# UV disinfection mobile robot

## Who needs it and why
Robotics laboratories and hospital pilot sites need a small open robot that brings germicidal light to beds and benches, where fixed lamps leave shadows.

## Volume and cost
- 20 robots a year
- €5,000 each for materials, bought units and assembly
- At most €3,000 of dedicated tooling in all

## Moving
- Drives forwards and sideways, and turns on the spot inside an 800 mm circle
- At most 420 mm wide and 1,100 mm high
- At most 30 kg with battery
- At least 0.4 m/s on level floors
- All wheels stay loaded when one stands 10 mm higher than its neighbour across the robot
- Ground clearance at least 12 mm

## Light
- At least 90 W of lamps, shining all round
- Lit glass from 450 mm or lower up to at least 800 mm above the floor
- Uses the sites' stock lamps: T8, 18 W, G13 caps, 589.8 mm long. IEC 60081 allows 28 mm diameter with bow.

## Power
- One hour at a full load of 220 W
- Charges from existing 29.4 V, 5 A chargers for 25.9 V lithium packs
- Battery changed with the robot standing on its wheels

## Safety
- The operator clears the room first. After that, the lamps go out if someone walks in.
- The floor is watched all round, from 0.6 m off the lamp unit's axis outwards.
- Emergency stop on the robot and by remote

## Environment and service
- Dry indoor rooms
- Lamps are wiped with a damp cloth, and no liquid may reach their contacts
- The lamp unit comes off with hand tools for transport

## Must carry
- The laboratories' laser scanner: 50 x 50 mm base, 70 mm high, 160 g, four M3 threads on a 40 mm square, mounted low at the front

## Design

**What the brief fixes**

Sideways travel settles the base. Two driven wheels with castors can turn on the spot but can't slide along a bed. Four steered wheels can, but need four more motors. I take four mecanum wheels, each unsteered and with its own motor.

I size for the 30 kg limit, so a wheel carries 30 × 9.81 / 4 = 74 N. I double that for shocks. Accelerating at 0.5 m/s² takes 15 N, and rolling drag, assumed at 5% of weight, another 15 N. At 50 mm wheel radius that is 30 × 0.05 / 4 = 0.375 N m a wheel. I double it for sideways travel, to 0.75 N m.

**Wheels that roll without a gap**

Each wheel is 100 mm in diameter, with nine rollers at 45° on a 40.5 mm radius. A 44 mm tyre covers atan(22 × sin 45° / 40.5) = 21° each side of its middle. Nine rollers need 20°, so they overlap slightly. Eight of the same length would need 22.5° and no longer overlap.

The rollers sit between bent tabs on two 2 mm S355 plates. Each turns on a brass tube clamped between the tabs. The nylon core is 1 mm shorter than the tube, so it can swell and still turn. The TPU tyre is moulded on, and at 720 a year it is the one piece for which I pay for a mould.

**Drives inside the width**

A 24 V planetary gearmotor with encoder gives 1.5 N m, twice the need. At 100 of its 110 rpm it drives at 100 × π × 0.1 / 60 = 0.52 m/s. The motors are 110.5 mm long, and two lie back to back under one axle beam with 69 mm between them, so no belt or bevel gear is needed.

The gearbox must not carry the wheel. A steel stub shaft runs in two 6902 bearings, whose block reaches into a bell in the hub. The wheel's middle is still 14 mm outside the outer bearing's middle, and the contact with the floor wanders up to 22 × cos 45° = 16 mm further out along each roller. The bearings are 12 mm apart, so the outer one takes up to 74 × (12 + 14 + 16) / 12 = 260 N, or 520 N with shock. The rollers also push the wheel along its axle, at most with 3 / 0.05 = 60 N at the motor's 3 N m peak, which adds 60 × 50 / 12 = 250 N. The bearing's static rating is about 2 kN. The gearbox's D shaft plugs into the stub shaft and passes torque only.

**Four wheels on an uneven floor**

A rigid four-wheel frame would lift one wheel, and a mecanum base then drifts. Four sprung arms would cure that with many pieces. I let the whole front axle rock on one 10 mm pin, 3° each way. The track is 366 mm between the wheels' middles, and at least 334 mm between the contacts, so that allows 334 × sin 3° = 17.5 mm. The pin's two seats are in a one-piece yoke, reamed in one pass. Reliefs in the frame rails are the stops.

**Frame and battery**

Two 10 x 35 mm aluminium rails with cross members carry everything. The 100 x 170 x 64 mm pack lies between the axles. Taking it out downwards would mean lifting the robot, and upwards would mean removing the lamp supply. So it slides out to the left: its top is at 84 mm and the rail's underside at 88. Two screws hold its door, and the plugs and fuses lie right behind it.

The pack holds 25.9 × 15 = 389 Wh, or 389 / 220 = 1.8 hours at full load.

**The lamp tower**

Four lamps give 72 W, too little. Five would leave half of a twin ballast idle. Six give 108 W on three ballasts. A flat bank would light one side only, so I stand them in a ring round a polished 50 mm aluminium column. The lit glass runs from 399 to 937 mm. The control box ends at 368 mm and its stop button at 391, so neither stands in front of it.

The pedestal, cap and their lids have sockets, seals, sensor windows and cable ways in one body. Moulds for them would break the tooling limit, and sheet metal would need many added seats. I have them sintered in PA12 and painted, because bare nylon ages under UV-C. The collars nearest the lamps are turned from PTFE.

At each tube's foot a 3.5 mm O-ring sits in (32 − 26) / 2 = 3.0 mm of room, a 14% squeeze against wiping water. The collar bores are 28.5 mm, for the 28 mm that the standard allows.

**How the rest is made**

At 20 a year the cost aim favours stock shapes. Covers, deck, boxes and baffle are laser-cut 5052 sheet, bent where needed. Rails, beams and the rocker's block and yoke are sawn and milled from 6061 flat bar, the ballast is sawn from steel bar, and shafts and hubs are turned. Sheet shapes keep holes away from bends, and bars keep their stock section wherever they can. Motors, bearings, ballasts, inverter, relays, sensors and controllers are bought.

**Current, stopping and people**

A 20 A fuse sits in the pack's own end, ahead of its plug. Power goes through the main switch to the fuse block, then through two stop relays in series to the motor drivers and the lamp relay. On a stop the drivers first brake by shorting the windings; 0.3 s later both relays open. The stop button and the remote stop act on one safety relay, which commands all this. A charger's plug takes away that relay's supply, so the robot can't drive on its lead.

Six passive infrared sensors look out of the cap at 967 mm. They form two loops on a safety relay, each seeing all round, and a radio door contact trips the same relay. A trip stays latched until the operator restarts the lamps.

Clips on the pan and the left rail hold the motor cables, and the scanner's cable passes through bushed ways in the cross members. In the column a plastic conduit keeps the sensor cable apart from the lamp leads.

**Assembly and service**

The drives are built on the bench and screwed under their beams, and the ballast after them. The frame comes next, then floor, wheels, deck, scanner, control box and side covers. The lamp supply and its enclosure follow, and the wired lamp head plugs in on top. Lamps drop in through the cap, and then the battery goes in. For transport, six screws free the lamp head; it is meant to lift and unplug at two keyed sockets, but its leads are drawn without the slack for that.

**Check against the brief**

The lamp guard, the new foot seals, the lamp head's spare cable and a cure for the easy tipping aren't yet in the model that follows, and it can't be released without them.

- Sideways travel and turning: met. The furthest corner is 353 mm from the middle, a 706 mm circle inside the 800 mm one.
- Width: met, 418 mm of 420 over the wheel screws. Height: met, 986 mm of 1,100 over the lid screws.
- Mass: to be tested. My budget is 20 kg without ballast, but the pieces add up to an estimated 23.0 kg, or 27.2 kg with it, of the 30 kg allowed. The lamp cage comes on top.
- Speed: met, 0.52 m/s at 100 rpm, where 0.4 is asked.
- Uneven floor: met, 17.5 mm for the 10 mm step. Ground clearance: met, 15 mm at the nose against 12.
- Lamp power and lit height: met, 108 W all round for at least 90, and 399 to 937 mm for 450 to 800.
- Running time: met on rated capacity, 1.8 hours. Battery change: met. Charger: met in voltage and current, but its lead needs the keyed socket's plug. Whether the sites will refit their leads or want an adapter must be asked of the buyer.
- Lamps out on entry, and watching the floor: to be tested. The rear housing's top edge hides the floor out to about 0.5 m from the tower's axis, inside the 0.6 m allowed.
- Emergency stops: both provided; stopping distance to be tested.
- Wiping: to be tested.
- Scanner: met, hung low at the nose by four M3 screws on its 40 mm square. Removable lamp unit: not shown. The plugs' rings lie over 100 mm below the pedestal's rim, so spare cable that lets the head rise, and room to stow it, have to be worked out. Stock lamps: met for 26 mm glass, missed near the 28 mm limit. Such a tube passes the bores but leaves its O-ring (32 − 28) / 2 = 2.0 mm, a 43% squeeze, and 2.0 × 4.4 = 8.8 mm² of groove for 9.6 mm² of rubber. A silicone lip seal that spans 26 to 28 mm must replace it; its room in the collar has to be worked out.
- Unit cost and tooling: not costed; both must be added up against €5,000 and €3,000 before release. Stock bar, laser-cut sheet, printed tower shells and a single mould serve them.

Some weak spots remain, and two of them bar release: the bare glass and the easy tipping. The sensors respond to moving heat and will miss a sleeper, so clearing the room remains the first safeguard. The glass has no guard, and a knock can leave shards and mercury: a steel wire cage between lid and cap must shield it, at the cost of a little light, with hoops that keep the wires off the tubes and a way to open it for wiping. How stiff the wires must be, and how the cage is fixed and opened, has to be worked out. There is no holding brake, and the open base suits only dry, level rooms. The robot is also tall for its track. It must be pushed by the base, but people will still lean on the cap. On a 312 mm track and without ballast, with its mass central, at most 22.8 × 9.81 × 156 / 967 = 36 N sideways at the cap would tip it. So the wheels stand 366 mm apart, nearly as far as the width allows, and a 30 x 60 x 150 mm steel bar hangs under each axle beam, ahead of the front motors and behind the rear ones. At 27.2 kg that gives at most 27.2 × 9.81 × 183 / 967 = 50 N, and about half of that already leans the body onto the rocker's stop. More ballast would use up the 2.8 kg left to the limit, which I keep because the mass is only estimated. A push test must show how much of the 50 N is real. A leaning adult can exceed even that, so a label on the cap's lid warns against leaning or pushing there. A label holds nothing up, so the hazard stays open: either props that widen the stance while the robot stands must be designed, or the buyer must be asked for more width or mass.

design.py (build123d, millimetres) builds the pieces and their assembly, and ends with product, the parts list, where each made piece names the folder of its shop programs. Its other words: bodies: what moves as one, the first standing still; joins: how the copies of a body hold; joints: a tree, each at 0 in the pose drawn; flexible: thin and springy; stops: copies that meet at the end of a range; rolls: how it runs on the floor; cables: drawn only; order: each copy with the way it comes from, and how far; show: about six seconds of the product at work; along: threaded on before the wire is fixed; yearly: how many are made in a year; spec: the ratings, loads, sizes and flows of such a product; drives: what moves each axis. Part 1 of 4:

FILE: design.py
"""UV disinfection mobile robot: a four-wheel mecanum base with a six-lamp tower. X forward, Y left, Z up."""

import math
from functools import cache

from build123d import *


# ---- Threads, sheet and directions
PITCH = {3: 0.5, 4: 0.7, 5: 0.8, 6: 1.0}
CLEAR = {3: 3.4, 4: 4.5, 5: 5.5, 6: 6.6}
CLINCH_HOLE = {4: 5.4, 5: 6.4}
DRILL_POINT = 140
SHEET, BEND_R = 2, 2  # folded panels, unless they have their own
PLATE = 3  # deck, roofs and guard
UP, DOWN, FORE, AFT, LEFT, RIGHT = (0, 0, 1), (0, 0, -1), (1, 0, 0), (-1, 0, 0), (0, 1, 0), (0, -1, 0)
SIDES = (-1, 1)

# ---- Mecanum wheel
WHEEL_R, WHEEL_W = 50, 48
AXLE_X, WHEEL_Y = 197, 183
ROLLERS, ROLLER_ANGLE, ROLLER_CIRCLE = 9, 45, 40.5
TYRE_L, TYRE_END_R = 44, 6.6
CORE_D, CORE_L, CORE_BORE = 9, 44.8, 5.2  # the nylon has room to swell between the tabs
CORE_GROOVE_D, CORE_GROOVE_W, CORE_GROOVE_AT = 8, 3, 10  # keys the tyre
TUBE_D, TUBE_WALL, TUBE_L = 5, 0.8, 45.8  # it leaves room for the powder coat on the tabs
TAB_GAP, TAB_R, TAB_LOW, TAB_HIGH, TAB_HOLE = 46, 4.5, 33, 46.5, 3.2
TAB_BEND_R = 3
TOOTH_SLIT, TOOTH_BACK = 2, (3.6, 42)
BOLT_CIRCLE, BOLTS, PLATE_BORE = 47.6, 6, 28.5
HUB_D, HUB_FLANGE, HUB_WAIST = 56, 8, 30
HUB_SPIGOT, HUB_RECESS, HUB_PROUD = 28.3, 22, 0.5
HUB_FLOOR, HUB_BORE, HUB_BOSS = 5, 12, 18.6  # the floor from the wheel's middle plane
BELL_D, BELL_BORE, BELL_SPIGOT, INNER_PLATE_BORE = 42, 36, 38.8, 39  # the hub's inner side goes over the bearings
KEY_W, KEY_L, KEY_SEAT, KEY_TOP = 4, 12, 2.5, 7.8  # DIN 6885 A 4 x 4 x 12
KEYWAY_W = KEY_W - 0.02  # 4 P9
END_WASHER = (4.5, 18, 3)

# ---- Drive, along the axle from the gearbox face
GEAR_Y = 145
GEAR_D, GEAR_L, CAN_D, CAN_L, ENCODER_D, ENCODER_L = 36, 39.5, 35.8, 57, 32.2, 14  # 36 mm planetary gear motor, 51:1
ENCODER_Z = -GEAR_L - CAN_L - ENCODER_L / 2
MOTOR_SOCKET, MOTOR_PLUG, MOTOR_PLUG_R, PLUG_PLAY = (22, 16, 6.4), (13, 13, 4), 16, 0.1  # the socket opens sideways, toward the robot's middle
LATCH_AT, LATCH = 3, (2, 4, 0.5)
PILOT_D, PILOT_H, GEAR_PCD, GEAR_TAP = 22, 2.5, 28, 7
MOTOR_SHAFT_D, MOTOR_SHAFT_L, MOTOR_FLAT, MOTOR_FLAT_L = 8, 20, 3, 15
MOTOR_PLATE, MOTOR_PLATE_PITCH = (56, 36), (45, 20)
BEARING_BORE, BEARING_D, BEARING_W = 15, 28, 7  # 6902-2RS
BEARING_SEAT, JOURNAL_D = BEARING_D, BEARING_BORE + 0.006  # H7 and k5: the outer rings slide, only the inner ones are pressed
CIRCLIP_T, CIRCLIP_GROOVE, CIRCLIP_SLOT = 1.2, 29.4, 1.3  # DIN 472 28 x 1.2
BLOCK_W, BLOCK_WEB, BLOCK_LOW, BLOCK_HIGH, BLOCK_CORNER = 56, 8, 21, 27, 8
BLOCK_FLANGE_Z, BLOCK_FLANGE_T, BLOCK_SCREW_X, BLOCK_SCREW_Z = -14, 8, 21, -6
HEAD_ROOM_D, HEAD_ROOM_H = 35, 2.5  # for the gearbox's screws
NECK_OUT, LIP_BORE, LIP_T, SEAT_PLAY = 34, 25, 1.5, 0.2
SHAFT_Z, COLLAR_D, COLLAR_L = 8.5, 18, 5
SOCKET_DEPTH, SOCKET_PLAY, SOCKET_RELIEF, SOCKET_DRILL, SOCKET_MOUTH = 12, 0.05, 1.6, 6, 9.2
SPINDLE_L = 2 * BEARING_W + COLLAR_L
CIRCLIP_Z = SHAFT_Z - 0.1 - CIRCLIP_SLOT
SEAT_END = SHAFT_Z + SPINDLE_L + SEAT_PLAY
BLOCK_END = SEAT_END + LIP_T
HUB_BACK, BELL_FLOOR = WHEEL_Y - GEAR_Y - SHAFT_Z - SPINDLE_L, WHEEL_Y - GEAR_Y - BLOCK_END - 1
BELL_END = BELL_FLOOR - 3.3
SHAFT_L, SHAFT_SHOULDER = SPINDLE_L + HUB_BACK + HUB_FLOOR - 1, SPINDLE_L - 0.4  # both end short, so that the hub is clamped on the inner ring
SHAFT_END_D, KEY_AT = HUB_BORE - 0.02, SPINDLE_L + 1 + KEY_L / 2

# ---- Axle beams and rocker
BEAM_W, BEAM_T, BEAM_Z, BEAM_REBATE = 65, 12, 76, 1
BEAM_HALF, BEAM_SHOULDER = GEAR_Y + SHEET + BLOCK_WEB, GEAR_Y + BLOCK_FLANGE_Z
BEAM_SCREW_X, PIVOT_SCREW_PITCH = 26, (30, 26)
WEIGHT, WEIGHT_X, WEIGHT_SCREW = (30, 150, 60), 36, (27, 50)  # steel ballast under each beam, on the motors' outer side
PIVOT_Z, PIVOT_L, PIVOT_W, PIVOT_H, ROCK = 107, 45.8, 40, 30, 3
PIN_D, PIN_L, PIN_GROOVE_D, PIN_GROOVE_W, PIN_GROOVE_AT = 9.95, 78, 8, 1.05, 34.2  # DIN 6799 8
BUSH_BORE, BUSH_D, BUSH_L, BUSH_FLANGE = 10, 12, 10, 18

# ---- Frame
RAIL_Y, RAIL_T, RAIL_H, RAIL_X0, RAIL_X1 = 82, 10, 35, -250, 253
RAIL_Z = BEAM_Z + BEAM_T
RAIL_RELIEF, RAIL_RELIEF_L = 4.7, 70  # the rocker's stop
DECK_Z = RAIL_Z + RAIL_H
DECK_TOP = DECK_Z + PLATE
INNER_HALF = RAIL_Y - RAIL_T / 2
BAR_T, BAR_H, BAR_SCREW_Z, BAR_SCREW_Y = 10, 25, (104, 117), 56
YOKE_L, YOKE_WINDOW_W, YOKE_CORNER = 68, 142, 11
YOKE_BAR_X, NOSE_BAR_X, TAIL_BAR_X = [AXLE_X + s * (YOKE_L - BAR_T) / 2 for s in SIDES], 248, -245
BULKHEAD_X, BULKHEAD_T, BULKHEAD_WINDOW, PAN_SCREW_Y = (-108, 122), 8, (120, 52), (-60, 0, 60)
CLIP_AT, CLIP_SCREW, CLIP_T, CLIP_R = (34, -137), 10.5, 3, 3.7  # holds the rear right motor's cable
RAIL_CLIP_X, RAIL_CLIP_Z = (-30, -88), 95.5  # the rear left one is held above the pack's way out
FRONT_CLIP_AT, FRONT_CLIP_ANGLE = (121, 117.5), 45  # the front ones are held where they leave the pan for the rocker
PILOT_LAMP_AT, PILOT_LAMP_D, PILOT_LAMP_L, PILOT_LAMP_BARB = (150, 102), 5, 14, 0.4
WAY_Y, WAY_Z, WAY_D, WAY_BORE = 38, 110.5, 18, 15  # cable way through bars and bulkheads; it passes a USB mini-B plug, 11 x 8
DECK_SCREW_X = (-230, -70, 70, 180)
DECK_HALF, DECK_WIDE, DECK_STEP_X, NOSE_X = 89, 102, -222, 260
EAR_X, EAR_W, EAR_Y, COVER_SCREW_Y = 5, 34, 130, 121
DECK_GROMMET, DECK_WAY_D = (-162, 6), 20
SWITCH_AT, SWITCH, SWITCH_BUSH, SWITCH_PIVOT, SWITCH_THROW = (-60, 146), (34, 20, 26), 12, 6, 24  # main switch, in the left cover
BOOT_H, BOOT_WALL, BOOT_GRIP, BOOT_STRETCH, BOOT_NOZZLE, MAIN_LEAD_D, MAIN_LEAD_PITCH = 9, 1.5, 6, 1.06, 4, 4, 10  # over its terminals
TOWER_PLUG_AT, TOWER_PLUG_ANGLE, TOWER_PLUG_Z, TOWER_SPOUT, TOWER_PLUG_L = (50, -66), -45, 14, 20, 30
NOSE_Z, NOSE_RETURN, NOSE_NOTCH = 15, 29, 24
GUARD_ROOT, GUARD_WAIST, GUARD_TIP, GUARD_FLANGE, GUARD_BEND_R = 64, (286, 40), (329, 35), 48, 4
GUARD_SCREW_Y, GUARD_SCREW_Z = 48, 38

# ---- Floor pan and side covers
POD_X0, POD_X1, POD_Y, PAN_Z, PAN_FLANGE = -118, 132, 166, 18, 44
PAN_TOP = PAN_Z + SHEET
COVER_TOP, COVER_LOW, COVER_IN, COVER_BEND_R = DECK_TOP + SHEET, 22, 90, 4
SKIRT_T, SKIRT_Z0, SKIRT_Z1, SKIRT_SCREW_Z = 4, 17, 47, 33
SKIRT_SCREW_X, SKIRT_SPARE_X = (-105, -77, 42, 66, 90), 116
NOTCH_X0, NOTCH_X1, NOTCH_Z = -60, 31, 25
BUTTON_X, BUTTON_Y, BUTTON_HOLE = (-72, -42), 147.5, 16.2
BUNDLE_AT, LOOP_AT, CHARGE_AT = (-102, -136), (0, -152), (-98, 140)
CONVERTER_AT, CONVERTER_PITCH, CONVERTER = (71, 130), (22, 40), (58, 52, 14)
BOARD_AT, BOARD_PITCH, BOARD, BOARD_T, STANDOFF_L = (82.5, 81), (73, 30), (92, 58), 1.6, 30
SUPPLY_PLUG_X, MOTOR_PLUG_X, BUS_PLUG_X = 0, 19, 38  # along the board's lower edge
PEG_D, PEG_Y = 3, 24.3  # Micro-Fit 43045-0600
BOARD_HOLE, LED_AT, LED_PITCH, LED_HOLE = 3.2, (42, -6), 2.54, 0.9

# ---- Battery and power parts
BATTERY, BATTERY_X, BATTERY_Y = (100, 170, 64), -26, 10  # it slides out to the left, under the rail
BATTERY_END = BATTERY_Y + BATTERY[1] / 2
PORT_X, PORT_Z, PORT_PROUD, BATTERY_PLUG, CHARGE_PLUG = 34, 46, 6, (8.2, 18, 16), (5.2, 12, 10)  # XT60 and XT30 in the pack's end
PACK_FUSE_X, FUSE, FUSE_BLADE, FUSE_BLADE_PITCH = 18, (5, 19, 12), (0.7, 5.2, 6.5), 9.3  # ISO 8820-3 type C
PULL_LOOP, PULL_LOOP_T = (12, 26, 30), 3
STRAP_Y, STRAP_W, STRAP_FOOT, STRAP_TAB, STRAP_PLAY = -20, 100, 22, (80, 59), 1
STRAP_HALF, STRAP_H = BATTERY[0] / 2 + STRAP_PLAY + SHEET, BATTERY[2] + STRAP_PLAY + SHEET
STRAP_SCREW_X, STRAP_SCREW_Y = STRAP_HALF + 13, 40
PAD, PAD_Z, PAD_SQUEEZE = (70, 24, 6), 40, 2
TAB_Y = BATTERY_END - BATTERY[1] - PAD[2] + PAD_SQUEEZE
BAY_W, BAY_TOP = BATTERY[0] + 4, PAN_TOP + BATTERY[2] + 3  # the opening in the left cover
DOOR_LAP, DOOR_EAR, DOOR_SCREW_X, DOOR_SCREW_Z, DOOR_TONGUE, DOOR_LOW, DOOR_LIP = 4, 66, 60, 58, 90, PAN_TOP + 0.5, 44
DIODE_AT, DIODE, DIODE_EAR, DIODE_TAB = (-98, 134), (20, 20, 12), 17, 5
RELAY_X, RELAY_Y, RELAY, RELAY_EAR, RELAY_TAB = 101, (-62, -8, 46), (30, 36, 40), 25, (8, 10)
FUSES_AT, FUSES, FUSES_EAR, FUSE_PITCH, FUSE_WAYS = (53, 90), (46, 70, 22), 42, 13, 4
TERMINALS_AT, TERMINALS, TERMINALS_EAR, TERMINAL_PITCH, TERMINAL_WAYS = (-28.5, -104), (117, 24, 18), 65.5, (6.5, 12), 18

# ---- Scanner mounts
ROOF_L, ROOF_HALF, ROOF_SCREW_Y = 91, 34, 20
SCANNER_X, SCANNER, SCANNER_HEAD, SCANNER_PITCH = 301, (50, 50, 41), (41, 29), 40
HANGER_PITCH = (53, 58)
ROOF_REACH = SCANNER_X - NOSE_BAR_X
SCANNER_Z = DECK_TOP - STANDOFF_L - PLATE

# ---- Control box
UPRIGHT_X, UPRIGHT, UPRIGHT_L = -197, 40, 237
BOX_HALF, BOX_TOP, BOX_BACK, BOX_LOW, BOX_LIP = 102, 368, -274, 168, 346
BOX_FRONT = UPRIGHT_X + UPRIGHT / 2
PANEL_SCREW_Z, LIP_SCREW_Y, LIP_SCREW_Z = (346, 297, 197), (-80, 0, 80), 355
SLOT_W, SLOT_LIP, SLOT_ROOM, SLOT_DEPTH, PROFILE_BORE = 8.2, 4.5, 20.4, 12.2, 6.8  # profile 40, slot 8
SLOT_NUT, SLOT_NUT_END, SLOT_NUT_BEVEL, SLOT_NUT_RIB, SLOT_NUT_BALL = (22, 13.5, 6.4), 8, 2.4, (7.8, 1.2), 3.5
PANEL_WASHER = (5.3, 10, 1)  # ISO 7089 M5
BRACKET, BRACKET_W, BRACKET_T, BRACKET_HOLE_AT = 40, 36, 6, 22
HOUSING_X, HOUSING_Z0, HOUSING_Z1, HOUSING_FOOT, HOUSING_SCREW_Z = -338, 152, 247, 130, 139
SHELF_Z = HOUSING_Z0 + SHEET
BACK_X, BACK_FOOT, BACK_SCREW_X, BACK_SCREW_Y = BOX_BACK + SHEET, -248, -257, 84
BACK_GROMMET = (-78, 195)
FRONT_GROMMET = (-30, 215)
STOP_X, STOP_HEAD, STOP_RISE, STOP_TRAVEL = -200, 38, 23, 4
ROUTER, ROUTER_Z, ROUTER_PITCH = (180, 100, 34), 300, (120, 60)
ANTENNA_X, ANTENNA_Y, ANTENNA_Z, ANTENNA_L = -249, 112, 344, 89
COMPUTER, COMPUTER_Z, COMPUTER_PITCH = (116, 84, 42), 204, (75, 50)
MODULE, MODULE_X, MODULE_Y, MODULE_PITCH = (46, 72, 28), -308, 44, 50
TRANSMITTER, TRANSMITTER_X, BELT_CLIP = (24, 60, 14), (-320, -290), (14, 36, 1.5)  # carried on the rear housing

# ---- Payload plate and enclosure
POST, POST_L = 25, 32
POSTS = [(215, 0), (150, -36), (150, 36), (-50, -36), (-50, 36)]
PAYLOAD_Z, PAYLOAD_T, PAYLOAD_X1, PAYLOAD_HALF, PAYLOAD_CORNER = DECK_TOP + POST_L, 8, 238, 111.9, 12
PAYLOAD_TOP = PAYLOAD_Z + PAYLOAD_T
COOLING_L, COOLING_RIM = 130, 6  # windows under ballasts and inverter
PAYLOAD_WAYS = ((165, -78), (-52, -88))
CASE_X0, CASE_X1, CASE_HALF, CASE_TOP = -68, 186, 114, 255
CASE_SCREW_X, CASE_SCREW_HOLE = (-48, 177), 3.8
VENT_D, VENT_AT, VENT_PITCH, VENTS = 9, (55, 208.5), (23.5, 19.5), (10, 4)
FAN_AT, FAN, FAN_T, FAN_PITCH, FAN_BORE, FAN_HUB = (62, 211), 60, 15, 50, 57, 29
SUPPLY_X, SUPPLY_EAR = 52, 81
BALLAST, BALLAST_Y = (150, 40, 28), (-74, -32, 10)
BAFFLE_Y, BAFFLE_L, BAFFLE_H, BAFFLE_RETURN, BAFFLE_FOOT, BAFFLE_SCREW = -98, 188, 82, 40, 13, (72, 8.5)
INVERTER, INVERTER_Y, INVERTER_PITCH = (150, 76, 44), 70, 56
BREAKER, BREAKER_AT, BREAKER_BUTTON_D, BREAKER_BUTTON_PITCH = (70, 34, 26), (-14, 230), 8, 18  # on the rear wall
SAFETY_RELAY, SAFETY_RELAY_AT, STRIP_H, WALL_UNIT_PITCH = (64, 34, 24), (-22, 191), 6, 50
SOUNDER_AT, SOUNDER_DEPTH = (-80, 232), 14

# ---- Lamp tower
TOWER_X, HEX_CORNER = 60, 6
PEDESTAL_R, PEDESTAL_H, PEDESTAL_WALL, BEAD_W, BEAD_H = 99, 121, 4, 2, 3
FLANGE_R, FLANGE_T, FLANGE_CORNER, FLANGE_BORE_R = 122, 10, 12, 58
EAR_ANGLES, EAR_H, EAR_T, EAR_SCREW = (30, 210), 22, 8, (96, 20)
FOOT_SCREW_R, FOOT_SLEEVE_D, LID_SCREW_R, LID_T = 65, 7.5, 76, 10
LID_Z = CASE_TOP + PEDESTAL_H
LID_TOP = LID_Z + LID_T
LAMPS, LAMP_R, LAMP_Z = 6, 70, 362
LAMP_D, LAMP_L, LAMP_CAP, LAMP_PINS = 26, 589.8, 13, 12.7  # T8 tube, G13 caps
SOCKET_D, SOCKET_H, SOCKET_RECESS, SOCKET_KEY = 28, 14, (14.6, 1.5), (2, 3)
COLLAR_BORE, SLEEVE_BORE, SLEEVE_D, CUP_FLOOR = 28.5, 29, 40, 2  # IEC 60081 allows a T8 tube 28 with its bow
RING_D, RING_H, NECK_D, NECK_H, SPIGOT_D, SPIGOT_H, RING_PLAY = 38, 7, 35, 6, 34.5, 6, 0.3
SPIGOT_SEAT, SEAT_LEAD = SPIGOT_D + 0.3, 0.6
LAMP_SEAL, LAMP_GROOVE, LAMP_SEAL_Z = (25, 3.5), (32, 4.4), 9.2  # O-ring on the glass, squeezed 14%
COLLAR_SEAL, COLLAR_GROOVE, COLLAR_SEAL_Z = (31, 2), (31.7, 2.6), -3.2  # O-ring in the spigot's seat, squeezed 22%
INSERT_HOLE = {3: 4, 4: 5.6}
COLUMN_D, COLUMN_WALL, COLUMN_L = 50, 2, 550
COLUMN_Z = LID_TOP + RING_H
END_PLATE_R, END_PLATE_T, END_SCREW_R = 62, 4, 44
UPSTAND_D, UPSTAND_H, UPSTAND_WALL, LEAD_R, LEAD_HOLE = COLUMN_D - 2 * COLUMN_WALL - 0.6, 12, 3, 15, 3.6
CONDUIT_D, CONDUIT_WALL, CONDUIT_SEAT, DUCT_D, DUCT_BORE, DUCT_DROP = 10, 1, 6, 15, 6, 50  # keeps the sensor cable from the lamp leads
CONDUIT_FOOT, CONDUIT_HOLE, FUNNEL_D = 20, CONDUIT_D + 0.4, 18
CONDUIT_PLAY = 2.5  # its top slides in the cap as it warms
SPACER_R, SPACER_H, SPACER_ARM, SPACER_DROP = COLUMN_D / 2 - COLUMN_WALL - 0.5, 12, 3, 50
LAMP_PLUG_AT, LAMP_THREAD, LAMP_PLUG_L, SENSOR_PLUG_L, SPOUT, SOCKET_TAIL = (0, -35), 28, 52, 36, 12, 12
CAP_R, CAP_H, CAP_WALL, CAP_FLOOR, CAP_LID = 111, 34, 5, 4, 3
CAP_Z = COLUMN_Z + COLUMN_L + RING_H
CAP_RECESS, CAP_SCREW_R, CAP_LEDGE = (72, 11, 2.5), 96, 2.5
SPRING_D, SPRING_WIRE, SPRING_COILS, SPRING_FREE = 14, 1, 4, 22
SPRING_Z = LAMP_Z + LAMP_L + SOCKET_H - SOCKET_RECESS[1]
SPRING_L = round(CAP_Z + CAP_H - CAP_LID - SPRING_Z, 1)
LAMP_PLAY = 1.2
LABEL_D, LABEL_T = 100, 0.3  # warning on the cap's lid
CONDUIT_Z = LID_TOP + UPSTAND_H - CONDUIT_FOOT
CONDUIT_L = CAP_Z + CONDUIT_SEAT - CONDUIT_Z - CONDUIT_PLAY
SENSOR, SENSOR_ANGLES, SENSOR_Z = (28, 20, 10), range(30, 360, 60), CAP_Z + CAP_H / 2  # one behind each recess
LENS, LENS_TILT = (16, 9), 15  # black, and no prouder than the cap's side; its field runs from 40 degrees up to 70 down

# ---- Earth studs and cable relief
PLATE_EARTH, CASE_EARTH, COLUMN_EARTH = (-42, 54), (102, 236), (-40, 6)
LUG_W, LUG_T, LUG_REACH, LUG_TUBE, TOOTHED_T = 8, 1.6, 14, 4.2, 0.5
TIE_W, TIE_T, TIE_HEAD = 3.6, 1.2, (4.6, 6.4, 6.2)
WRAP_D, TOWER_CABLE_D = 11, 5
GRIP_HOLE, GRIP_FLATS, GRIP_HEAD, GRIP_HEAD_T, GRIP_LENGTH = 10, 9, 13, 5.6, 14  # strain relief bushing for a 5 mm cord

BASE = (Align.CENTER, Align.CENTER, Align.MIN)
HANG = (Align.CENTER, Align.CENTER, Align.MAX)
AHEAD = (Align.MIN, Align.CENTER, Align.CENTER)


# ======== Features that many pieces share

def polar(r, degrees):
    return r * math.cos(math.radians(degrees)), r * math.sin(math.radians(degrees))


def ring_of(r, count, start=0):
    return [polar(r, start + 360 * k / count) for k in range(count)]


def corners(pitch):
    return [(a * pitch[0] / 2, b * pitch[1] / 2) for a in SIDES for b in SIDES]


def on_z(z, points):
    return [(x, y, z) for x, y in points]


def drilled(d, depth, along, points, **more):
    """Holes that start at the points and run along a direction."""
    return dict(d=d, depth=depth, along=along, points=list(points), **more)


def tapped(m, length, along, points, through=False):
    """Tapped holes; a blind one is drilled three pitches deeper than its thread."""
    return drilled(m - PITCH[m], length if through else length + math.ceil(3 * PITCH[m]), along, points, tap=m, length=length, blind=not through)


def cut_holes(*patterns):
    for holes in patterns:
        mouths = [Plane(origin=p, z_dir=holes["along"]) for p in holes["points"]]
        with Locations(*mouths):
            Cylinder(holes["d"] / 2, holes["depth"], align=BASE, mode=Mode.SUBTRACT)
            if "tap" in holes:
                Cylinder(holes["tap"] / 2, holes["length"], align=BASE, mode=Mode.SUBTRACT)
        if holes.get("blind"):
            with Locations(*[mouth.offset(holes["depth"]) for mouth in mouths]):
                Cone(holes["d"] / 2, 0, holes["d"] / 2 / math.tan(math.radians(DRILL_POINT / 2)), align=BASE, mode=Mode.SUBTRACT)


def outline(plane, points):
    """A polygon on a plane; a third number rounds that corner."""
    with BuildSketch(plane) as shape:
        with BuildLine():
            Polyline(*[p[:2] for p in points], close=True)
        make_face()
        for x, y, r in (p for p in points if len(p) > 2):
            fillet(shape.vertices().sort_by_distance((x, y, 0))[0], r)
    return shape.sketch


def folded(plane, path, t=SHEET, r=BEND_R):
    """The section of a sheet with square bends: the path is one face, and the metal lies to its left."""
    ways = [(Vector(b) - Vector(a)).normalized() for a, b in zip(path, path[1:])]
    near, far = [], []
    for k, point in enumerate(path):
        legs = ways[max(k - 1, 0):k + 1]
        other = Vector(point) + sum((Vector(-w.Y, w.X) * t for w in legs), Vector())
        radii = [(), ()] if len(legs) == 1 else [(r + t,), (r,)][::1 if legs[0].cross(legs[1]).Z > 0 else -1]
        near.append((*point, *radii[0]))
        far.append((other.X, other.Y, *radii[1]))
    return outline(plane, near + far[::-1])


def mirrored(half):
    """A plan that is symmetric about X, from its corners on the left side."""
    return [(x, -y, *r) for x, y, *r in half] + half[::-1]


def hexagon(z, r, corner):
    with BuildSketch(Plane.XY.offset(z)) as shape:
        RegularPolygon(r, 6)
        fillet(shape.vertices(), corner)
    return shape.sketch


def turned(profile):
    """A solid of revolution about Z from (radius, z) corners."""
    with BuildPart() as piece:
        revolve(outline(Plane.XZ, profile), Axis.Z)
    return piece.part


def flat_of(r):
    return r * math.cos(math.radians(30))


# ======== Wheels

HUB_SCREWS = ring_of(BOLT_CIRCLE / 2, BOLTS, 30)
HUB_HOLES = [tapped(4, HUB_FLANGE, (0, 0, -s), on_z(s * (WHEEL_W / 2 - SHEET), HUB_SCREWS), through=True) for s in SIDES]


def wheel_plate(hand, bore):
    """Outer face on z = 0. Each tooth ends in a tab that stands square to its roller."""
    slant = math.radians(ROLLER_ANGLE)
    reach = TAB_GAP / 2 * math.sin(slant)
    rise = WHEEL_W / 2 - SHEET - TAB_GAP / 2 * math.cos(slant)
    setback = TAB_BEND_R * math.tan(slant / 2)
    root = reach - rise / math.tan(slant) - setback
    eye = rise / math.sin(slant) - setback
    hinge = Axis((root, 0, SHEET + TAB_BEND_R), RIGHT)
    step = 360 / ROLLERS
    with BuildPart() as tab:
        with BuildSketch(Plane.YZ.offset(root)):
            with Locations((TAB_LOW, 0)):
                Rectangle(TAB_HIGH - TAB_LOW, SHEET, align=Align.MIN)
        revolve(axis=hinge, revolution_arc=ROLLER_ANGLE)
        heel = (root + (SHEET + TAB_BEND_R) * math.sin(slant), 0, (SHEET + TAB_BEND_R) * (1 - math.cos(slant)))
        with BuildSketch(Plane(heel, (math.cos(slant), 0, math.sin(slant)), (-math.sin(slant), 0, math.cos(slant)))):
            with BuildLine():
                low, high = [Vector(eye, ROLLER_CIRCLE) + Vector(polar(TAB_R, a)) for a in (-70, 78)]
                Polyline(high, (0, TAB_HIGH), (0, TAB_LOW), low)
                ThreePointArc(low, (eye + TAB_R, ROLLER_CIRCLE), high)
            make_face()
            with Locations((eye, ROLLER_CIRCLE)):
                Circle(TAB_HOLE / 2, mode=Mode.SUBTRACT)
        extrude(amount=SHEET)
    with BuildPart() as plate:
        with BuildSketch():
            with BuildLine():
                for k in range(ROLLERS):
                    def at(x, y, ahead=0):
                        return Vector(x, y).rotate(Axis.Z, -step * (k + ahead))
                    under = TAB_LOW - TOOTH_SLIT
                    Polyline(at(root, TAB_HIGH), at(root, TAB_LOW), at(root - 1.5, TAB_LOW))
                    ThreePointArc(at(root - 1.5, TAB_LOW), at(root - 1.5 - TOOTH_SLIT / 2, under + TOOTH_SLIT / 2), at(root - 1.5, under))
                    Line(at(root - 1.5, under), at(root + 3, under))
                    ThreePointArc(at(root + 3, under), at(-TOOTH_BACK[0], TOOTH_BACK[1], 1), at(root, TAB_HIGH, 1))
            make_face()
        extrude(amount=SHEET, dir=UP)
        with PolarLocations(0, ROLLERS):
            add(tab.part)
        cut_holes(drilled(bore, SHEET, UP, [(0, 0, 0)]), drilled(CLEAR[4], SHEET, UP, on_z(0, HUB_SCREWS)))
        if hand < 0:
            mirror(about=Plane.YZ, mode=Mode.REPLACE)
    return plate.part


def make_right_hand_wheel_plate():
    return wheel_plate(1, PLATE_BORE)


def make_left_hand_wheel_plate():
    return wheel_plate(-1, PLATE_BORE)


def make_right_hand_inner_plate():
    return wheel_plate(1, INNER_PLATE_BORE)


def make_left_hand_inner_plate():
    return wheel_plate(-1, INNER_PLATE_BORE)


def make_wheel_hub():
    """A bell on the inner side goes over the bearing block's neck; the boss in it seats on the outer bearing's inner ring."""
    face, nose, c = WHEEL_W / 2 - SHEET, WHEEL_W / 2 + HUB_PROUD, 0.5
    web = face - HUB_FLANGE
    with BuildPart() as hub:
        revolve(outline(Plane.XZ, [
            (HUB_BORE / 2 + c, -HUB_BACK), (HUB_BOSS / 2, -HUB_BACK), (HUB_BOSS / 2, -BELL_FLOOR), (BELL_BORE / 2, -BELL_FLOOR),
            (BELL_BORE / 2, c - nose), (BELL_BORE / 2 + c, -nose), (BELL_SPIGOT / 2 - c, -nose), (BELL_SPIGOT / 2, c - nose), (BELL_SPIGOT / 2, -face),
            (HUB_D / 2, -face), (HUB_D / 2, -web), (BELL_D / 2, -web), (BELL_D / 2, -BELL_END), (HUB_WAIST / 2, -BELL_END),
            (HUB_WAIST / 2, web), (HUB_D / 2, web), (HUB_D / 2, face),
            (HUB_SPIGOT / 2, face), (HUB_SPIGOT / 2, nose - c), (HUB_SPIGOT / 2 - c, nose), (HUB_RECESS / 2 + c, nose), (HUB_RECESS / 2, nose - c),
            (HUB_RECESS / 2, HUB_FLOOR), (HUB_BORE / 2, HUB_FLOOR), (HUB_BORE / 2, c - HUB_BACK)]), Axis.Z)
        with BuildSketch(Plane.XY.offset(-HUB_BACK)):
            Rectangle(KEY_TOP, KEY_W, align=(Align.MIN, Align.CENTER))
        extrude(amount=HUB_BACK + HUB_FLOOR, mode=Mode.SUBTRACT)
        cut_holes(*HUB_HOLES)
    return hub.part


def make_roller_core():
    with BuildPart() as core:
        Cylinder(CORE_D / 2, CORE_L)
        with BuildSketch(*[Plane.XY.offset(s * CORE_GROOVE_AT) for s in SIDES]):
            Circle(CORE_D)
            Circle(CORE_GROOVE_D / 2, mode=Mode.SUBTRACT)
        extrude(amount=CORE_GROOVE_W / 2, both=True, mode=Mode.SUBTRACT)
        Hole(CORE_BORE / 2)
    return core.part


def make_roller_tyre():
    """A barrel whose outline, seen along the axle, lies on the wheel's circle."""
    with BuildPart() as tyre:
        with BuildSketch(Plane.XZ):
            with BuildLine():
                ends = [(TYRE_END_R, s * TYRE_L / 2) for s in SIDES]
                ThreePointArc(ends[0], (WHEEL_R - ROLLER_CIRCLE, 0), ends[1])
                Polyline(ends[1], (CORE_BORE / 2 + 1, TYRE_L / 2), (CORE_BORE / 2 + 1, -TYRE_L / 2), ends[0])
            make_face()
        revolve(axis=Axis.Z)
        add(make_roller_core(), mode=Mode.SUBTRACT)
    return tyre.part


def make_roller_tube():
    with BuildPart() as tube:
        Cylinder(TUBE_D / 2, TUBE_L)
        Hole(TUBE_D / 2 - TUBE_WALL)
    return tube.part


# ======== Drives and axles

GEAR_SCREWS = ring_of(GEAR_PCD / 2, 4, 45)
SHAFT_END_HOLE = tapped(4, 10, DOWN, [(0, 0, SHAFT_L)])
BLOCK_HOLES = [
    tapped(4, BLOCK_WEB, UP, on_z(SHEET, corners(MOTOR_PLATE_PITCH)), through=True),
    tapped(5, BLOCK_FLANGE_T, RIGHT, [(s * BLOCK_SCREW_X, BLOCK_HIGH, BLOCK_SCREW_Z) for s in SIDES], through=True)]
BEAM_BLOCK_SCREWS = corners((2 * BLOCK_SCREW_X, 2 * (GEAR_Y + BLOCK_SCREW_Z)))
BEAM_RAIL_SCREWS = corners((2 * BEAM_SCREW_X, 2 * RAIL_Y))
BEAM_PIVOT_SCREWS = corners(PIVOT_SCREW_PITCH)
BEAM_WEIGHT_SCREWS = corners((2 * WEIGHT_SCREW[0], 2 * WEIGHT_SCREW[1]))  # on both edges, so that one beam serves front and rear
BEAM_HOLES = [drilled(CLEAR[5], BEAM_T, UP, on_z(0, BEAM_BLOCK_SCREWS + BEAM_RAIL_SCREWS + BEAM_PIVOT_SCREWS + BEAM_WEIGHT_SCREWS))]
WEIGHT_SCREWS = [(WEIGHT_SCREW[0], s * WEIGHT_SCREW[1]) for s in SIDES]
WEIGHT_HOLES = [tapped(5, 10, DOWN, on_z(0, WEIGHT_SCREWS))]
PIVOT_HOLES = [
    drilled(BUSH_D, PIVOT_L, AFT, [(PIVOT_L / 2, 0, PIVOT_Z - RAIL_Z)], ream=True),
    tapped(5, 10, UP, on_z(0, BEAM_PIVOT_SCREWS))]


def socket_section():
    """The gearbox shaft's D, with room for the cutter at each end of the flat."""
    r, flat = (MOTOR_SHAFT_D + SOCKET_PLAY) / 2, MOTOR_FLAT + SOCKET_PLAY / 2
    with BuildSketch() as section:
        Circle(r)
        with Locations((flat, 0)):
            Rectangle(r, 2 * r, align=(Align.MIN, Align.CENTER), mode=Mode.SUBTRACT)
        with Locations(*[(flat - SOCKET_RELIEF, s * math.sqrt(r ** 2 - flat ** 2)) for s in SIDES]):
            Circle(SOCKET_RELIEF)
    return section.sketch


def make_stub_shaft():
    """A D-shaped socket for the gearbox shaft, two bearing seats with a collar between, and the keyed hub seat."""
    seat, end, c = JOURNAL_D / 2, SHAFT_END_D / 2, 0.5
    with BuildPart() as shaft:
        revolve(outline(Plane.XZ, [
            (0, 0), (seat - c, 0), (seat, c), (seat, BEARING_W), (COLLAR_D / 2, BEARING_W), (COLLAR_D / 2, BEARING_W + COLLAR_L),
            (seat, BEARING_W + COLLAR_L), (seat, SHAFT_SHOULDER - c), (seat - c, SHAFT_SHOULDER), (end, SHAFT_SHOULDER),
            (end, SHAFT_L - c), (end - c, SHAFT_L), (0, SHAFT_L)]), Axis.Z)
        cut_holes(drilled(SOCKET_DRILL, SOCKET_DEPTH, UP, [(0, 0, 0)], blind=True), SHAFT_END_HOLE)
        Cone(SOCKET_MOUTH / 2, 0, SOCKET_MOUTH / 2, align=BASE, mode=Mode.SUBTRACT)
        extrude(socket_section(), SOCKET_DEPTH, UP, mode=Mode.SUBTRACT)
        with BuildSketch(Plane.YZ.offset(HUB_BORE / 2 - KEY_SEAT)):
            with Locations((0, KEY_AT)):
                SlotOverall(KEY_L, KEYWAY_W, rotation=90)
        extrude(amount=KEY_W, mode=Mode.SUBTRACT)
    return shaft.part


def make_bearing_block():
    """A web with a neck that reaches into the wheel; the gearbox's face is z = 0, and the flange lies under the beam on +y."""
    w, seat, c = BLOCK_W / 2, BEARING_SEAT / 2, 0.5
    mouth = SHEET + HEAD_ROOM_H
    with BuildPart() as block:
        extrude(outline(Plane.XY.offset(SHEET), [(-w, -BLOCK_LOW, BLOCK_CORNER), (w, -BLOCK_LOW, BLOCK_CORNER), (w, BLOCK_HIGH), (-w, BLOCK_HIGH)]), BLOCK_WEB, UP)
        with Locations((0, BLOCK_HIGH, BLOCK_FLANGE_Z)):
            Box(BLOCK_W, BLOCK_FLANGE_T, SHEET - BLOCK_FLANGE_Z, align=(Align.CENTER, Align.MAX, Align.MIN))
        with Locations((0, 0, SHEET)):
            Cylinder(NECK_OUT / 2, BLOCK_END - SHEET, align=BASE)
        revolve(outline(Plane.XZ, [
            (0, SHEET), (HEAD_ROOM_D / 2, SHEET), (HEAD_ROOM_D / 2, mouth), (seat + c, mouth), (seat, mouth + c),
            (seat, CIRCLIP_Z), (CIRCLIP_GROOVE / 2, CIRCLIP_Z), (CIRCLIP_GROOVE / 2, CIRCLIP_Z + CIRCLIP_SLOT), (seat, CIRCLIP_Z + CIRCLIP_SLOT),
            (seat, SEAT_END), (LIP_BORE / 2, SEAT_END), (LIP_BORE / 2, BLOCK_END), (0, BLOCK_END)]), Axis.Z, mode=Mode.SUBTRACT)
        cut_holes(*BLOCK_HOLES)
    return block.part


def make_motor_plate():
    """The gearbox finds its place by its own shaft in the socket; then the plate is screwed fast."""
    with BuildPart() as plate:
        with BuildSketch():
            RectangleRounded(*MOTOR_PLATE, 6)
        extrude(amount=SHEET)
        cut_holes(
            drilled(PILOT_D + 0.3, SHEET, UP, [(0, 0, 0)]), drilled(CLEAR[3], SHEET, UP, on_z(0, GEAR_SCREWS)),
            drilled(CLEAR[4], SHEET, UP, on_z(0, corners(MOTOR_PLATE_PITCH))))
    return plate.part


def make_axle_beam():
    """A rebate under each end squares the bearing block."""
    with BuildPart() as beam:
        Box(BEAM_W, 2 * BEAM_HALF, BEAM_T, align=BASE)
        with Locations(*[(0, s * BEAM_HALF, 0) for s in SIDES]):
            Box(BEAM_W, 2 * (BEAM_HALF - BEAM_SHOULDER), BEAM_REBATE, align=BASE, mode=Mode.SUBTRACT)
        cut_holes(*BEAM_HOLES)
    return beam.part


def make_axle_weight():
    """Hangs from z = 0, the beam's underside; the axle lies under x = 0."""
    with BuildPart() as weight:
        with Locations((WEIGHT_X, 0, 0)):
            Box(*WEIGHT, align=HANG)
        cut_holes(*WEIGHT_HOLES)
    return weight.part


def make_pivot_block():
    with BuildPart() as block:
        Box(PIVOT_L, PIVOT_W, PIVOT_H, align=BASE)
        cut_holes(*PIVOT_HOLES)
        chamfer(block.edges().filter_by(GeomType.CIRCLE).filter_by(lambda e: abs(e.radius - BUSH_D / 2) < 0.01), 0.5)
    return block.part


def make_pivot_pin():
    with BuildPart() as pin:
        Cylinder(PIN_D / 2, PIN_L)
        chamfer(pin.edges().filter_by(GeomType.CIRCLE), 0.5)
        with BuildSketch(*[Plane.XY.offset(s * (PIN_GROOVE_AT + PIN_GROOVE_W / 2)) for s in SIDES]):
            Circle(PIN_D)
            Circle(PIN_GROOVE_D / 2, mode=Mode.SUBTRACT)
        extrude(amount=PIN_GROOVE_W / 2, both=True, mode=Mode.SUBTRACT)
    return pin.part


# ======== Frame

BRACKET_FOOT_X = BOX_FRONT + BRACKET_HOLE_AT
RAIL_HOLES = [
    drilled(CLEAR[4], RAIL_T, RIGHT, [(x, RAIL_T / 2, z - RAIL_Z) for x in (TAIL_BAR_X, *BULKHEAD_X, *YOKE_BAR_X, NOSE_BAR_X) for z in BAR_SCREW_Z]),
    drilled(PILOT_LAMP_D, RAIL_T, RIGHT, [(PILOT_LAMP_AT[0], RAIL_T / 2, PILOT_LAMP_AT[1] - RAIL_Z)]),
    tapped(4, RAIL_T, RIGHT, [(x, RAIL_T / 2, RAIL_CLIP_Z + CLIP_SCREW - RAIL_Z) for x in RAIL_CLIP_X], through=True),
    tapped(4, 11, DOWN, [(x, 0, RAIL_H) for x in DECK_SCREW_X]),
    tapped(5, 10, DOWN, [(BRACKET_FOOT_X, 0, RAIL_H)]),
    tapped(5, 10, UP, [(-AXLE_X + s * BEAM_SCREW_X, 0, 0) for s in SIDES])]
BAR_END_HOLES = [tapped(4, 12, (0, -s, 0), [(0, s * INNER_HALF, z - DECK_Z) for z in BAR_SCREW_Z]) for s in SIDES]
BAR_WAYS = drilled(WAY_D, BAR_T, AFT, [(BAR_T / 2, s * WAY_Y, WAY_Z - DECK_Z) for s in SIDES])
YOKE_BARS = [x - AXLE_X for x in YOKE_BAR_X]
YOKE_END_HOLES = [tapped(4, 12, (0, -s, 0), [(x, s * INNER_HALF, z - DECK_Z) for x in YOKE_BARS for z in BAR_SCREW_Z]) for s in SIDES]
YOKE_HOLES = [
    *[drilled(WAY_D, BAR_T, (-s, 0, 0), [(s * YOKE_L / 2, y, WAY_Z - DECK_Z) for y in (-WAY_Y, WAY_Y)]) for s in SIDES],
    drilled(BUSH_BORE, YOKE_L, AFT, [(YOKE_L / 2, 0, PIVOT_Z - DECK_Z)], ream=True),
    tapped(4, 11, DOWN, [(x, s * BAR_SCREW_Y, 0) for x in YOKE_BARS for s in SIDES])]
END_BAR_HOLES = [BAR_WAYS, tapped(4, 11, DOWN, [(0, s * y, 0) for s in SIDES for y in (ROOF_SCREW_Y, BAR_SCREW_Y)])]
BULKHEAD_HOLES = [*BAR_END_HOLES, tapped(4, 12, UP, [(0, y, PAN_TOP - DECK_Z) for y in PAN_SCREW_Y])]
DECK_SCREWS = [(x, s * RAIL_Y) for x in DECK_SCREW_X for s in SIDES] + [(x, s * BAR_SCREW_Y) for x in (TAIL_BAR_X, *YOKE_BAR_X, NOSE_BAR_X) for s in SIDES]
ROOF_SCREWS = [(x, s * ROOF_SCREW_Y) for x in (TAIL_BAR_X, NOSE_BAR_X) for s in SIDES]
PAN_NUTS = [
    *[(RELAY_X, y + RELAY_EAR) for y in RELAY_Y], (DIODE_AT[0], DIODE_AT[1] - DIODE_EAR),
    *[(FUSES_AT[0], FUSES_AT[1] + s * FUSES_EAR) for s in SIDES], *[(TERMINALS_AT[0] + s * TERMINALS_EAR, TERMINALS_AT[1]) for s in SIDES]]
PAN_CLIPS = [(*CLIP_AT, -90), *[(FRONT_CLIP_AT[0], s * FRONT_CLIP_AT[1], 180 + s * FRONT_CLIP_ANGLE) for s in SIDES]]  # place, and the way to its screw
CLIP_NUTS = [(x + polar(CLIP_SCREW, angle)[0], y + polar(CLIP_SCREW, angle)[1]) for x, y, angle in PAN_CLIPS]
PAN_SCREWS = [(x, y) for x in BULKHEAD_X for y in PAN_SCREW_Y]
STRAP_SCREWS = corners((2 * STRAP_SCREW_X, 2 * STRAP_SCREW_Y))
DOOR_SCREWS = [(BATTERY_X + s * DOOR_SCREW_X, DOOR_SCREW_Z) for s in SIDES]
SKIRT_SCREWS = {-1: SKIRT_SCREW_X, 1: [x for x in SKIRT_SCREW_X if abs(x - BATTERY_X) > DOOR_EAR]}
NOTCHES = {-1: ((NOTCH_X0 + NOTCH_X1) / 2, NOTCH_X1 - NOTCH_X0, SKIRT_Z1), 1: (BATTERY_X, BAY_W, BAY_TOP)}  # middle, width and top on each side
CONVERTER_SCREWS = [(a * CONVERTER_PITCH[0], b * CONVERTER_PITCH[1] / 2) for a in (-1, 0, 1) for b in SIDES]
BOARD_SCREWS = [(BOARD_AT[0] + x, BOARD_AT[1] + z) for x, z in corners(BOARD_PITCH)]


def make_upper_rail():
    with BuildPart() as rail:
        with Locations((RAIL_X0, 0, 0)):
            Box(RAIL_X1 - RAIL_X0, RAIL_T, RAIL_H, align=(Align.MIN, Align.CENTER, Align.MIN))
        with Locations((AXLE_X, 0, 0)):
            Box(RAIL_RELIEF_L, RAIL_T, RAIL_RELIEF, align=BASE, mode=Mode.SUBTRACT)
        cut_holes(*RAIL_HOLES)
    return rail.part


def make_pivot_yoke():
    """Both cheeks of the rocker in one piece, so that the pin's seats are reamed in line."""
    with BuildPart() as yoke:
        with BuildSketch():
            Rectangle(YOKE_L, 2 * INNER_HALF)
            RectangleRounded(YOKE_L - 2 * BAR_T, YOKE_WINDOW_W, YOKE_CORNER, mode=Mode.SUBTRACT)
        extrude(amount=-BAR_H)
        cut_holes(*YOKE_END_HOLES, *YOKE_HOLES)
        mouths = yoke.edges().filter_by(GeomType.CIRCLE).filter_by(lambda e: abs(e.radius - BUSH_BORE / 2) < 0.01).sort_by(Axis.X)
        chamfer([mouths[0], mouths[-1]], 0.5)
    return yoke.part


def make_end_bar():
    with BuildPart() as bar:
        Box(BAR_T, 2 * INNER_HALF, BAR_H, align=HANG)
        cut_holes(*BAR_END_HOLES, *END_BAR_HOLES)
    return bar.part


def make_bulkhead():
    height = DECK_Z - PAN_TOP
    with BuildPart() as bulkhead:
        with BuildSketch(Plane.YZ):
            Rectangle(2 * INNER_HALF, height, align=(Align.CENTER, Align.MAX))
            with Locations((0, -height / 2 - 4)):
                RectangleRounded(*BULKHEAD_WINDOW, 10, mode=Mode.SUBTRACT)
            with Locations(*[(s * WAY_Y, WAY_Z - DECK_Z) for s in SIDES]):
                Circle(WAY_D / 2, mode=Mode.SUBTRACT)
            with Locations((0, PIVOT_Z - DECK_Z)):
                Circle(BUSH_D / 2, mode=Mode.SUBTRACT)  # the rocker's pin is drawn out through it
        extrude(amount=BULKHEAD_T / 2, both=True)
        cut_holes(*BULKHEAD_HOLES)
    return bulkhead.part

def make_floor_pan():
    """Two tabs a side take the cover and the lower side rail; the battery slides out between the left ones."""
    side, flange = POD_Y - SHEET, PAN_FLANGE - PAN_Z
    with BuildPart() as pan:
        extrude(folded(Plane.YZ.offset(POD_X0), [(-side, flange), (-side, 0), (side, 0), (side, flange)]), POD_X1 - POD_X0, FORE)
        with BuildSketch():
            for s, (middle, width, _) in NOTCHES.items():
                with Locations((middle, s * side)):
                    RectangleRounded(width, 14, 2)
        extrude(amount=flange, mode=Mode.SUBTRACT)
        cut_holes(
            drilled(CLEAR[4], SHEET, UP, on_z(0, PAN_SCREWS + [(BATTERY_X + x, STRAP_Y + y) for x, y in STRAP_SCREWS])),
            drilled(CLINCH_HOLE[4], SHEET, UP, on_z(0, PAN_NUTS + CLIP_NUTS)),
            *[drilled(CLINCH_HOLE[5], SHEET, (0, -s, 0), [(x, s * side, SKIRT_SCREW_Z - PAN_Z) for x in SKIRT_SCREWS[s]]) for s in SIDES])
    return pan.part


def make_deck():
    ear0, ear1 = EAR_X - EAR_W / 2, EAR_X + EAR_W / 2
    with BuildPart() as deck:
        extrude(outline(Plane.XY, mirrored([
            (RAIL_X0, DECK_HALF, 4), (DECK_STEP_X, DECK_HALF, 4), (DECK_STEP_X, DECK_WIDE, 4), (ear0, DECK_WIDE, 4), (ear0, EAR_Y, 6), (ear1, EAR_Y, 6),
            (ear1, DECK_WIDE, 4), (POD_X1, DECK_WIDE, 4), (POD_X1, DECK_HALF, 4), (NOSE_X, DECK_HALF, 6)])), PLATE, UP)
        cut_holes(
            drilled(CLEAR[4], PLATE, UP, on_z(0, DECK_SCREWS + ROOF_SCREWS)),
            drilled(CLEAR[5], PLATE, UP, [(BRACKET_FOOT_X, s * RAIL_Y, 0) for s in SIDES]),
            drilled(CLEAR[6], PLATE, UP, on_z(0, POSTS)),
            drilled(CLINCH_HOLE[4], PLATE, UP, [(EAR_X, s * COVER_SCREW_Y, 0) for s in SIDES]),
            drilled(DECK_WAY_D, PLATE, UP, [(*DECK_GROMMET, 0)]), drilled(BUTTON_HOLE, PLATE, UP, [(*TOWER_PLUG_AT, 0)]))
    return deck.part


def side_cover(side):
    """Top flange on z = 0, wall at y = side * POD_Y."""
    low = COVER_LOW - COVER_TOP
    path = [(side * POD_Y, low), (side * POD_Y, 0), (side * COVER_IN, 0)][::side]
    inward = (0, -side, 0)
    middle, width, top = NOTCHES[side]
    with BuildPart() as cover:
        extrude(folded(Plane.YZ.offset(POD_X0), path, r=COVER_BEND_R), POD_X1 - POD_X0, FORE)
        with BuildSketch(Plane.XZ):
            with Locations((middle, low)):
                RectangleRounded(width, 2 * (top - COVER_LOW), 4)
        extrude(amount=POD_Y, both=True, mode=Mode.SUBTRACT)
        cut_holes(
            drilled(CLEAR[5], SHEET, inward, [(x, side * POD_Y, SKIRT_SCREW_Z - COVER_TOP) for x in SKIRT_SCREWS[side]]),
            drilled(CLEAR[3], SHEET, inward, [(x, side * POD_Y, z - COVER_TOP) for x, z in BOARD_SCREWS]),
            drilled(CLEAR[3], SHEET, DOWN, [(CONVERTER_AT[0] + x, side * CONVERTER_AT[1] + y, 0) for x, y in CONVERTER_SCREWS]),
            drilled(CLEAR[5], SHEET, DOWN, [(EAR_X, side * COVER_SCREW_Y, 0)]))
        if side < 0:
            cut_holes(
                drilled(BUTTON_HOLE, SHEET, DOWN, [(x, -BUTTON_Y, 0) for x in BUTTON_X]),
                drilled(16, SHEET, DOWN, [(*BUNDLE_AT, 0)]))
            with BuildSketch():
                with Locations(LOOP_AT):
                    Circle(GRIP_HOLE / 2)
                    Rectangle(2 * GRIP_HOLE, GRIP_FLATS, mode=Mode.INTERSECT)
            extrude(amount=-SHEET, mode=Mode.SUBTRACT)
        else:
            cut_holes(
                drilled(BUTTON_HOLE, SHEET, DOWN, [(*CHARGE_AT, 0)]), drilled(SWITCH_BUSH + 0.2, SHEET, DOWN, [(*SWITCH_AT, 0)]),
                drilled(CLINCH_HOLE[4], SHEET, inward, [(x, POD_Y, z - COVER_TOP) for x, z in DOOR_SCREWS]))
    return cover.part


def make_right_side_cover():
    return side_cover(-1)


def make_left_side_cover():
    return side_cover(1)


def make_lower_side_rail():
    """Origin on the row of screws."""
    z0, z1, notch = SKIRT_Z0 - SKIRT_SCREW_Z, SKIRT_Z1 - SKIRT_SCREW_Z, NOTCH_Z - SKIRT_SCREW_Z
    with BuildPart() as rail:
        extrude(outline(Plane.XZ, [
            (POD_X0, z0, 2), (POD_X1, z0, 2), (POD_X1, z1, 2), (NOTCH_X1, z1, 2), (NOTCH_X1, notch, 8),
            (NOTCH_X0, notch, 8), (NOTCH_X0, z1, 2), (POD_X0, z1, 2)]), SKIRT_T / 2, both=True)
        cut_holes(drilled(CLEAR[5], SKIRT_T, LEFT, [(x, -SKIRT_T / 2, 0) for x in (*SKIRT_SCREW_X, SKIRT_SPARE_X)]))
    return rail.part


def short_side_rail(x0, x1):
    """On the left the rail stops at each side of the battery door."""
    z0, z1 = SKIRT_Z0 - SKIRT_SCREW_Z, SKIRT_Z1 - SKIRT_SCREW_Z
    with BuildPart() as rail:
        extrude(outline(Plane.XZ, [(x0, z0, 2), (x1, z0, 2), (x1, z1, 2), (x0, z1, 2)]), SKIRT_T / 2, both=True)
        cut_holes(drilled(CLEAR[5], SKIRT_T, LEFT, [(x, -SKIRT_T / 2, 0) for x in SKIRT_SCREWS[1] if x0 < x < x1]))
    return rail.part


def make_front_side_rail():
    return short_side_rail(BATTERY_X + BAY_W / 2 + DOOR_LAP + 1, POD_X1)


def make_rear_side_rail():
    return short_side_rail(POD_X0, BATTERY_X - BAY_W / 2 - DOOR_LAP - 1)


def make_nose_plate():
    """Front face on x = 0, top edge on z = 0; the returns lie on the rails."""
    with BuildPart() as nose:
        extrude(folded(Plane.XY, [(-NOSE_RETURN, -DECK_HALF), (0, -DECK_HALF), (0, DECK_HALF), (-NOSE_RETURN, DECK_HALF)]), DECK_Z - NOSE_Z, DOWN)
        with BuildSketch(Plane.YZ):
            with Locations((0, NOSE_Z - DECK_Z)):
                RectangleRounded(2 * GUARD_ROOT + 2, 2 * (NOSE_NOTCH - NOSE_Z), 1)
        extrude(amount=-SHEET, mode=Mode.SUBTRACT)
        cut_holes(
            drilled(CLEAR[4], 2 * DECK_HALF, LEFT, [(NOSE_BAR_X - NOSE_X, -DECK_HALF, z - DECK_Z) for z in BAR_SCREW_Z]),
            drilled(CLEAR[4], SHEET, AFT, [(0, s * GUARD_SCREW_Y, GUARD_SCREW_Z - DECK_Z) for s in SIDES]),
            drilled(WAY_D, SHEET, AFT, [(0, WAY_Y, WAY_Z - DECK_Z)]))
    return nose.part


def make_scanner_guard():
    """Underside on z = 0; the flange stands behind the nose plate, whose front is x = 0."""
    back = -SHEET - PLATE
    with BuildPart() as guard:
        extrude(folded(Plane.XZ, [(back, GUARD_FLANGE - NOSE_Z), (back, 0), (6, 0)], PLATE, GUARD_BEND_R), GUARD_ROOT, both=True)
        extrude(outline(Plane.XY, mirrored([(6, GUARD_ROOT), (GUARD_WAIST[0] - NOSE_X, GUARD_WAIST[1], 25), (GUARD_TIP[0] - NOSE_X, GUARD_TIP[1], 8)])), PLATE, UP)
        cut_holes(drilled(CLINCH_HOLE[4], PLATE, FORE, [(back, s * GUARD_SCREW_Y, GUARD_SCREW_Z - NOSE_Z) for s in SIDES]))
    return guard.part


def make_scanner_roof():
    """Origin over the scanner's middle."""
    tip = HANGER_PITCH[0] / 2 + 5.5
    with BuildPart() as roof:
        with BuildSketch():
            with Locations((tip - ROOF_L / 2 - 0.5, 0)):
                RectangleRounded(ROOF_L + 1, 2 * ROOF_HALF, 5)
        extrude(amount=PLATE)
        cut_holes(drilled(CLEAR[3], PLATE, UP, on_z(0, corners(HANGER_PITCH))), drilled(CLEAR[4], PLATE, UP, [(-ROOF_REACH, s * ROOF_SCREW_Y, 0) for s in SIDES]))
    return roof.part


def make_scanner_plate():
    with BuildPart() as plate:
        with BuildSketch():
            RectangleRounded(HANGER_PITCH[0] + 11, 2 * ROOF_HALF, 5)
            RectangleRounded(14, 18, 3, mode=Mode.SUBTRACT)  # for the scanner's socket
        extrude(amount=PLATE)
        cut_holes(drilled(CLEAR[3], PLATE, UP, on_z(0, corners(HANGER_PITCH) + corners((SCANNER_PITCH, SCANNER_PITCH)))))
    return plate.part


def make_battery_strap():
    """A tunnel that the pack slides into, closed at the right by a tab for the pad."""
    foot, leg, tab = STRAP_HALF + STRAP_FOOT, STRAP_HALF - SHEET, TAB_Y - STRAP_Y
    under = STRAP_H - SHEET
    with BuildPart() as strap:
        extrude(folded(Plane.XZ, [(-foot, 0), (-leg, 0), (-leg, under), (leg, under), (leg, 0), (foot, 0)]), STRAP_W / 2, both=True)
        extrude(folded(Plane.YZ, [(tab, under - STRAP_TAB[1]), (tab, under), (0, under)]), STRAP_TAB[0] / 2, both=True)
        cut_holes(drilled(CLINCH_HOLE[4], SHEET, UP, on_z(0, STRAP_SCREWS)))
    return strap.part


def make_battery_door():
    """Its tongue reaches in over the pan, and the lip presses the pack on its pad. Origin on the cover's face, level with the tongue's underside."""
    half, lip, relief = BAY_W / 2 + DOOR_LAP, BATTERY_END - POD_Y, BEND_R + 2 * SHEET
    step, top = SKIRT_Z1 + 2 - DOOR_LOW, BAY_TOP + DOOR_LAP - DOOR_LOW
    edge = [(half, relief, 2), (half, step, 1), (DOOR_EAR, step, 3), (DOOR_EAR, top, 4)]
    with BuildPart() as door:
        extrude(folded(Plane.YZ, [(lip, DOOR_LIP - DOOR_LOW), (lip, 0), (SHEET, 0), (SHEET, step)]), DOOR_TONGUE / 2, both=True)
        extrude(outline(Plane.XZ, edge + [(-x, z, r) for x, z, r in edge[::-1]]), SHEET, LEFT)
        cut_holes(drilled(CLEAR[5], SHEET, LEFT, [(x - BATTERY_X, 0, z - DOOR_LOW) for x, z in DOOR_SCREWS]))
    return door.part


def make_battery_pad():
    with BuildPart() as pad:
        with BuildSketch():
            RectangleRounded(*PAD[:2], 4)
        extrude(amount=PAD[2])
    return pad.part


# ======== Control box

MODULE_SCREWS = [(MODULE_X, s * MODULE_Y + k * MODULE_PITCH / 2) for s in SIDES for k in SIDES]
BACK_UNIT_SCREWS = [(y, z + at) for at, pitch in ((ROUTER_Z, ROUTER_PITCH), (COMPUTER_Z, COMPUTER_PITCH)) for y, z in corners(pitch)]


def profile_section():
    """Outline and voids of the 40 x 40 slotted profile."""
    h, mouth, room = UPRIGHT / 2, SLOT_W / 2, SLOT_ROOM / 2
    lip, floor = h - SLOT_LIP, h - SLOT_DEPTH
    half = [(h - 1.5, h), (mouth, h), (mouth, lip), (room, lip), (room, room + 1.8), (floor - 1.8, floor)]
    face = half + [(-x, y) for x, y in half[::-1]]
    void = [(room + 2.3, room + 2.3), (h - 2.2, room + 2.3), (h - 2.2, h - 2.2), (room + 2.3, h - 2.2)]

    def quarter(points, k):
        return [tuple(round(v, 3) for v in tuple(Vector(p).rotate(Axis.Z, 90 * k))[:2]) for p in points]
    return [p for k in range(4) for p in quarter(face, k)], [quarter(void, k) for k in range(4)]


def make_upright():
    rim, voids = profile_section()
    with BuildPart() as upright:
        extrude(outline(Plane.XY, rim), UPRIGHT_L, UP)
        for void in voids:
            extrude(outline(Plane.XY, void), UPRIGHT_L, UP, mode=Mode.SUBTRACT)
        cut_holes(drilled(PROFILE_BORE, UPRIGHT_L, UP, [(0, 0, 0)]))
    return upright.part
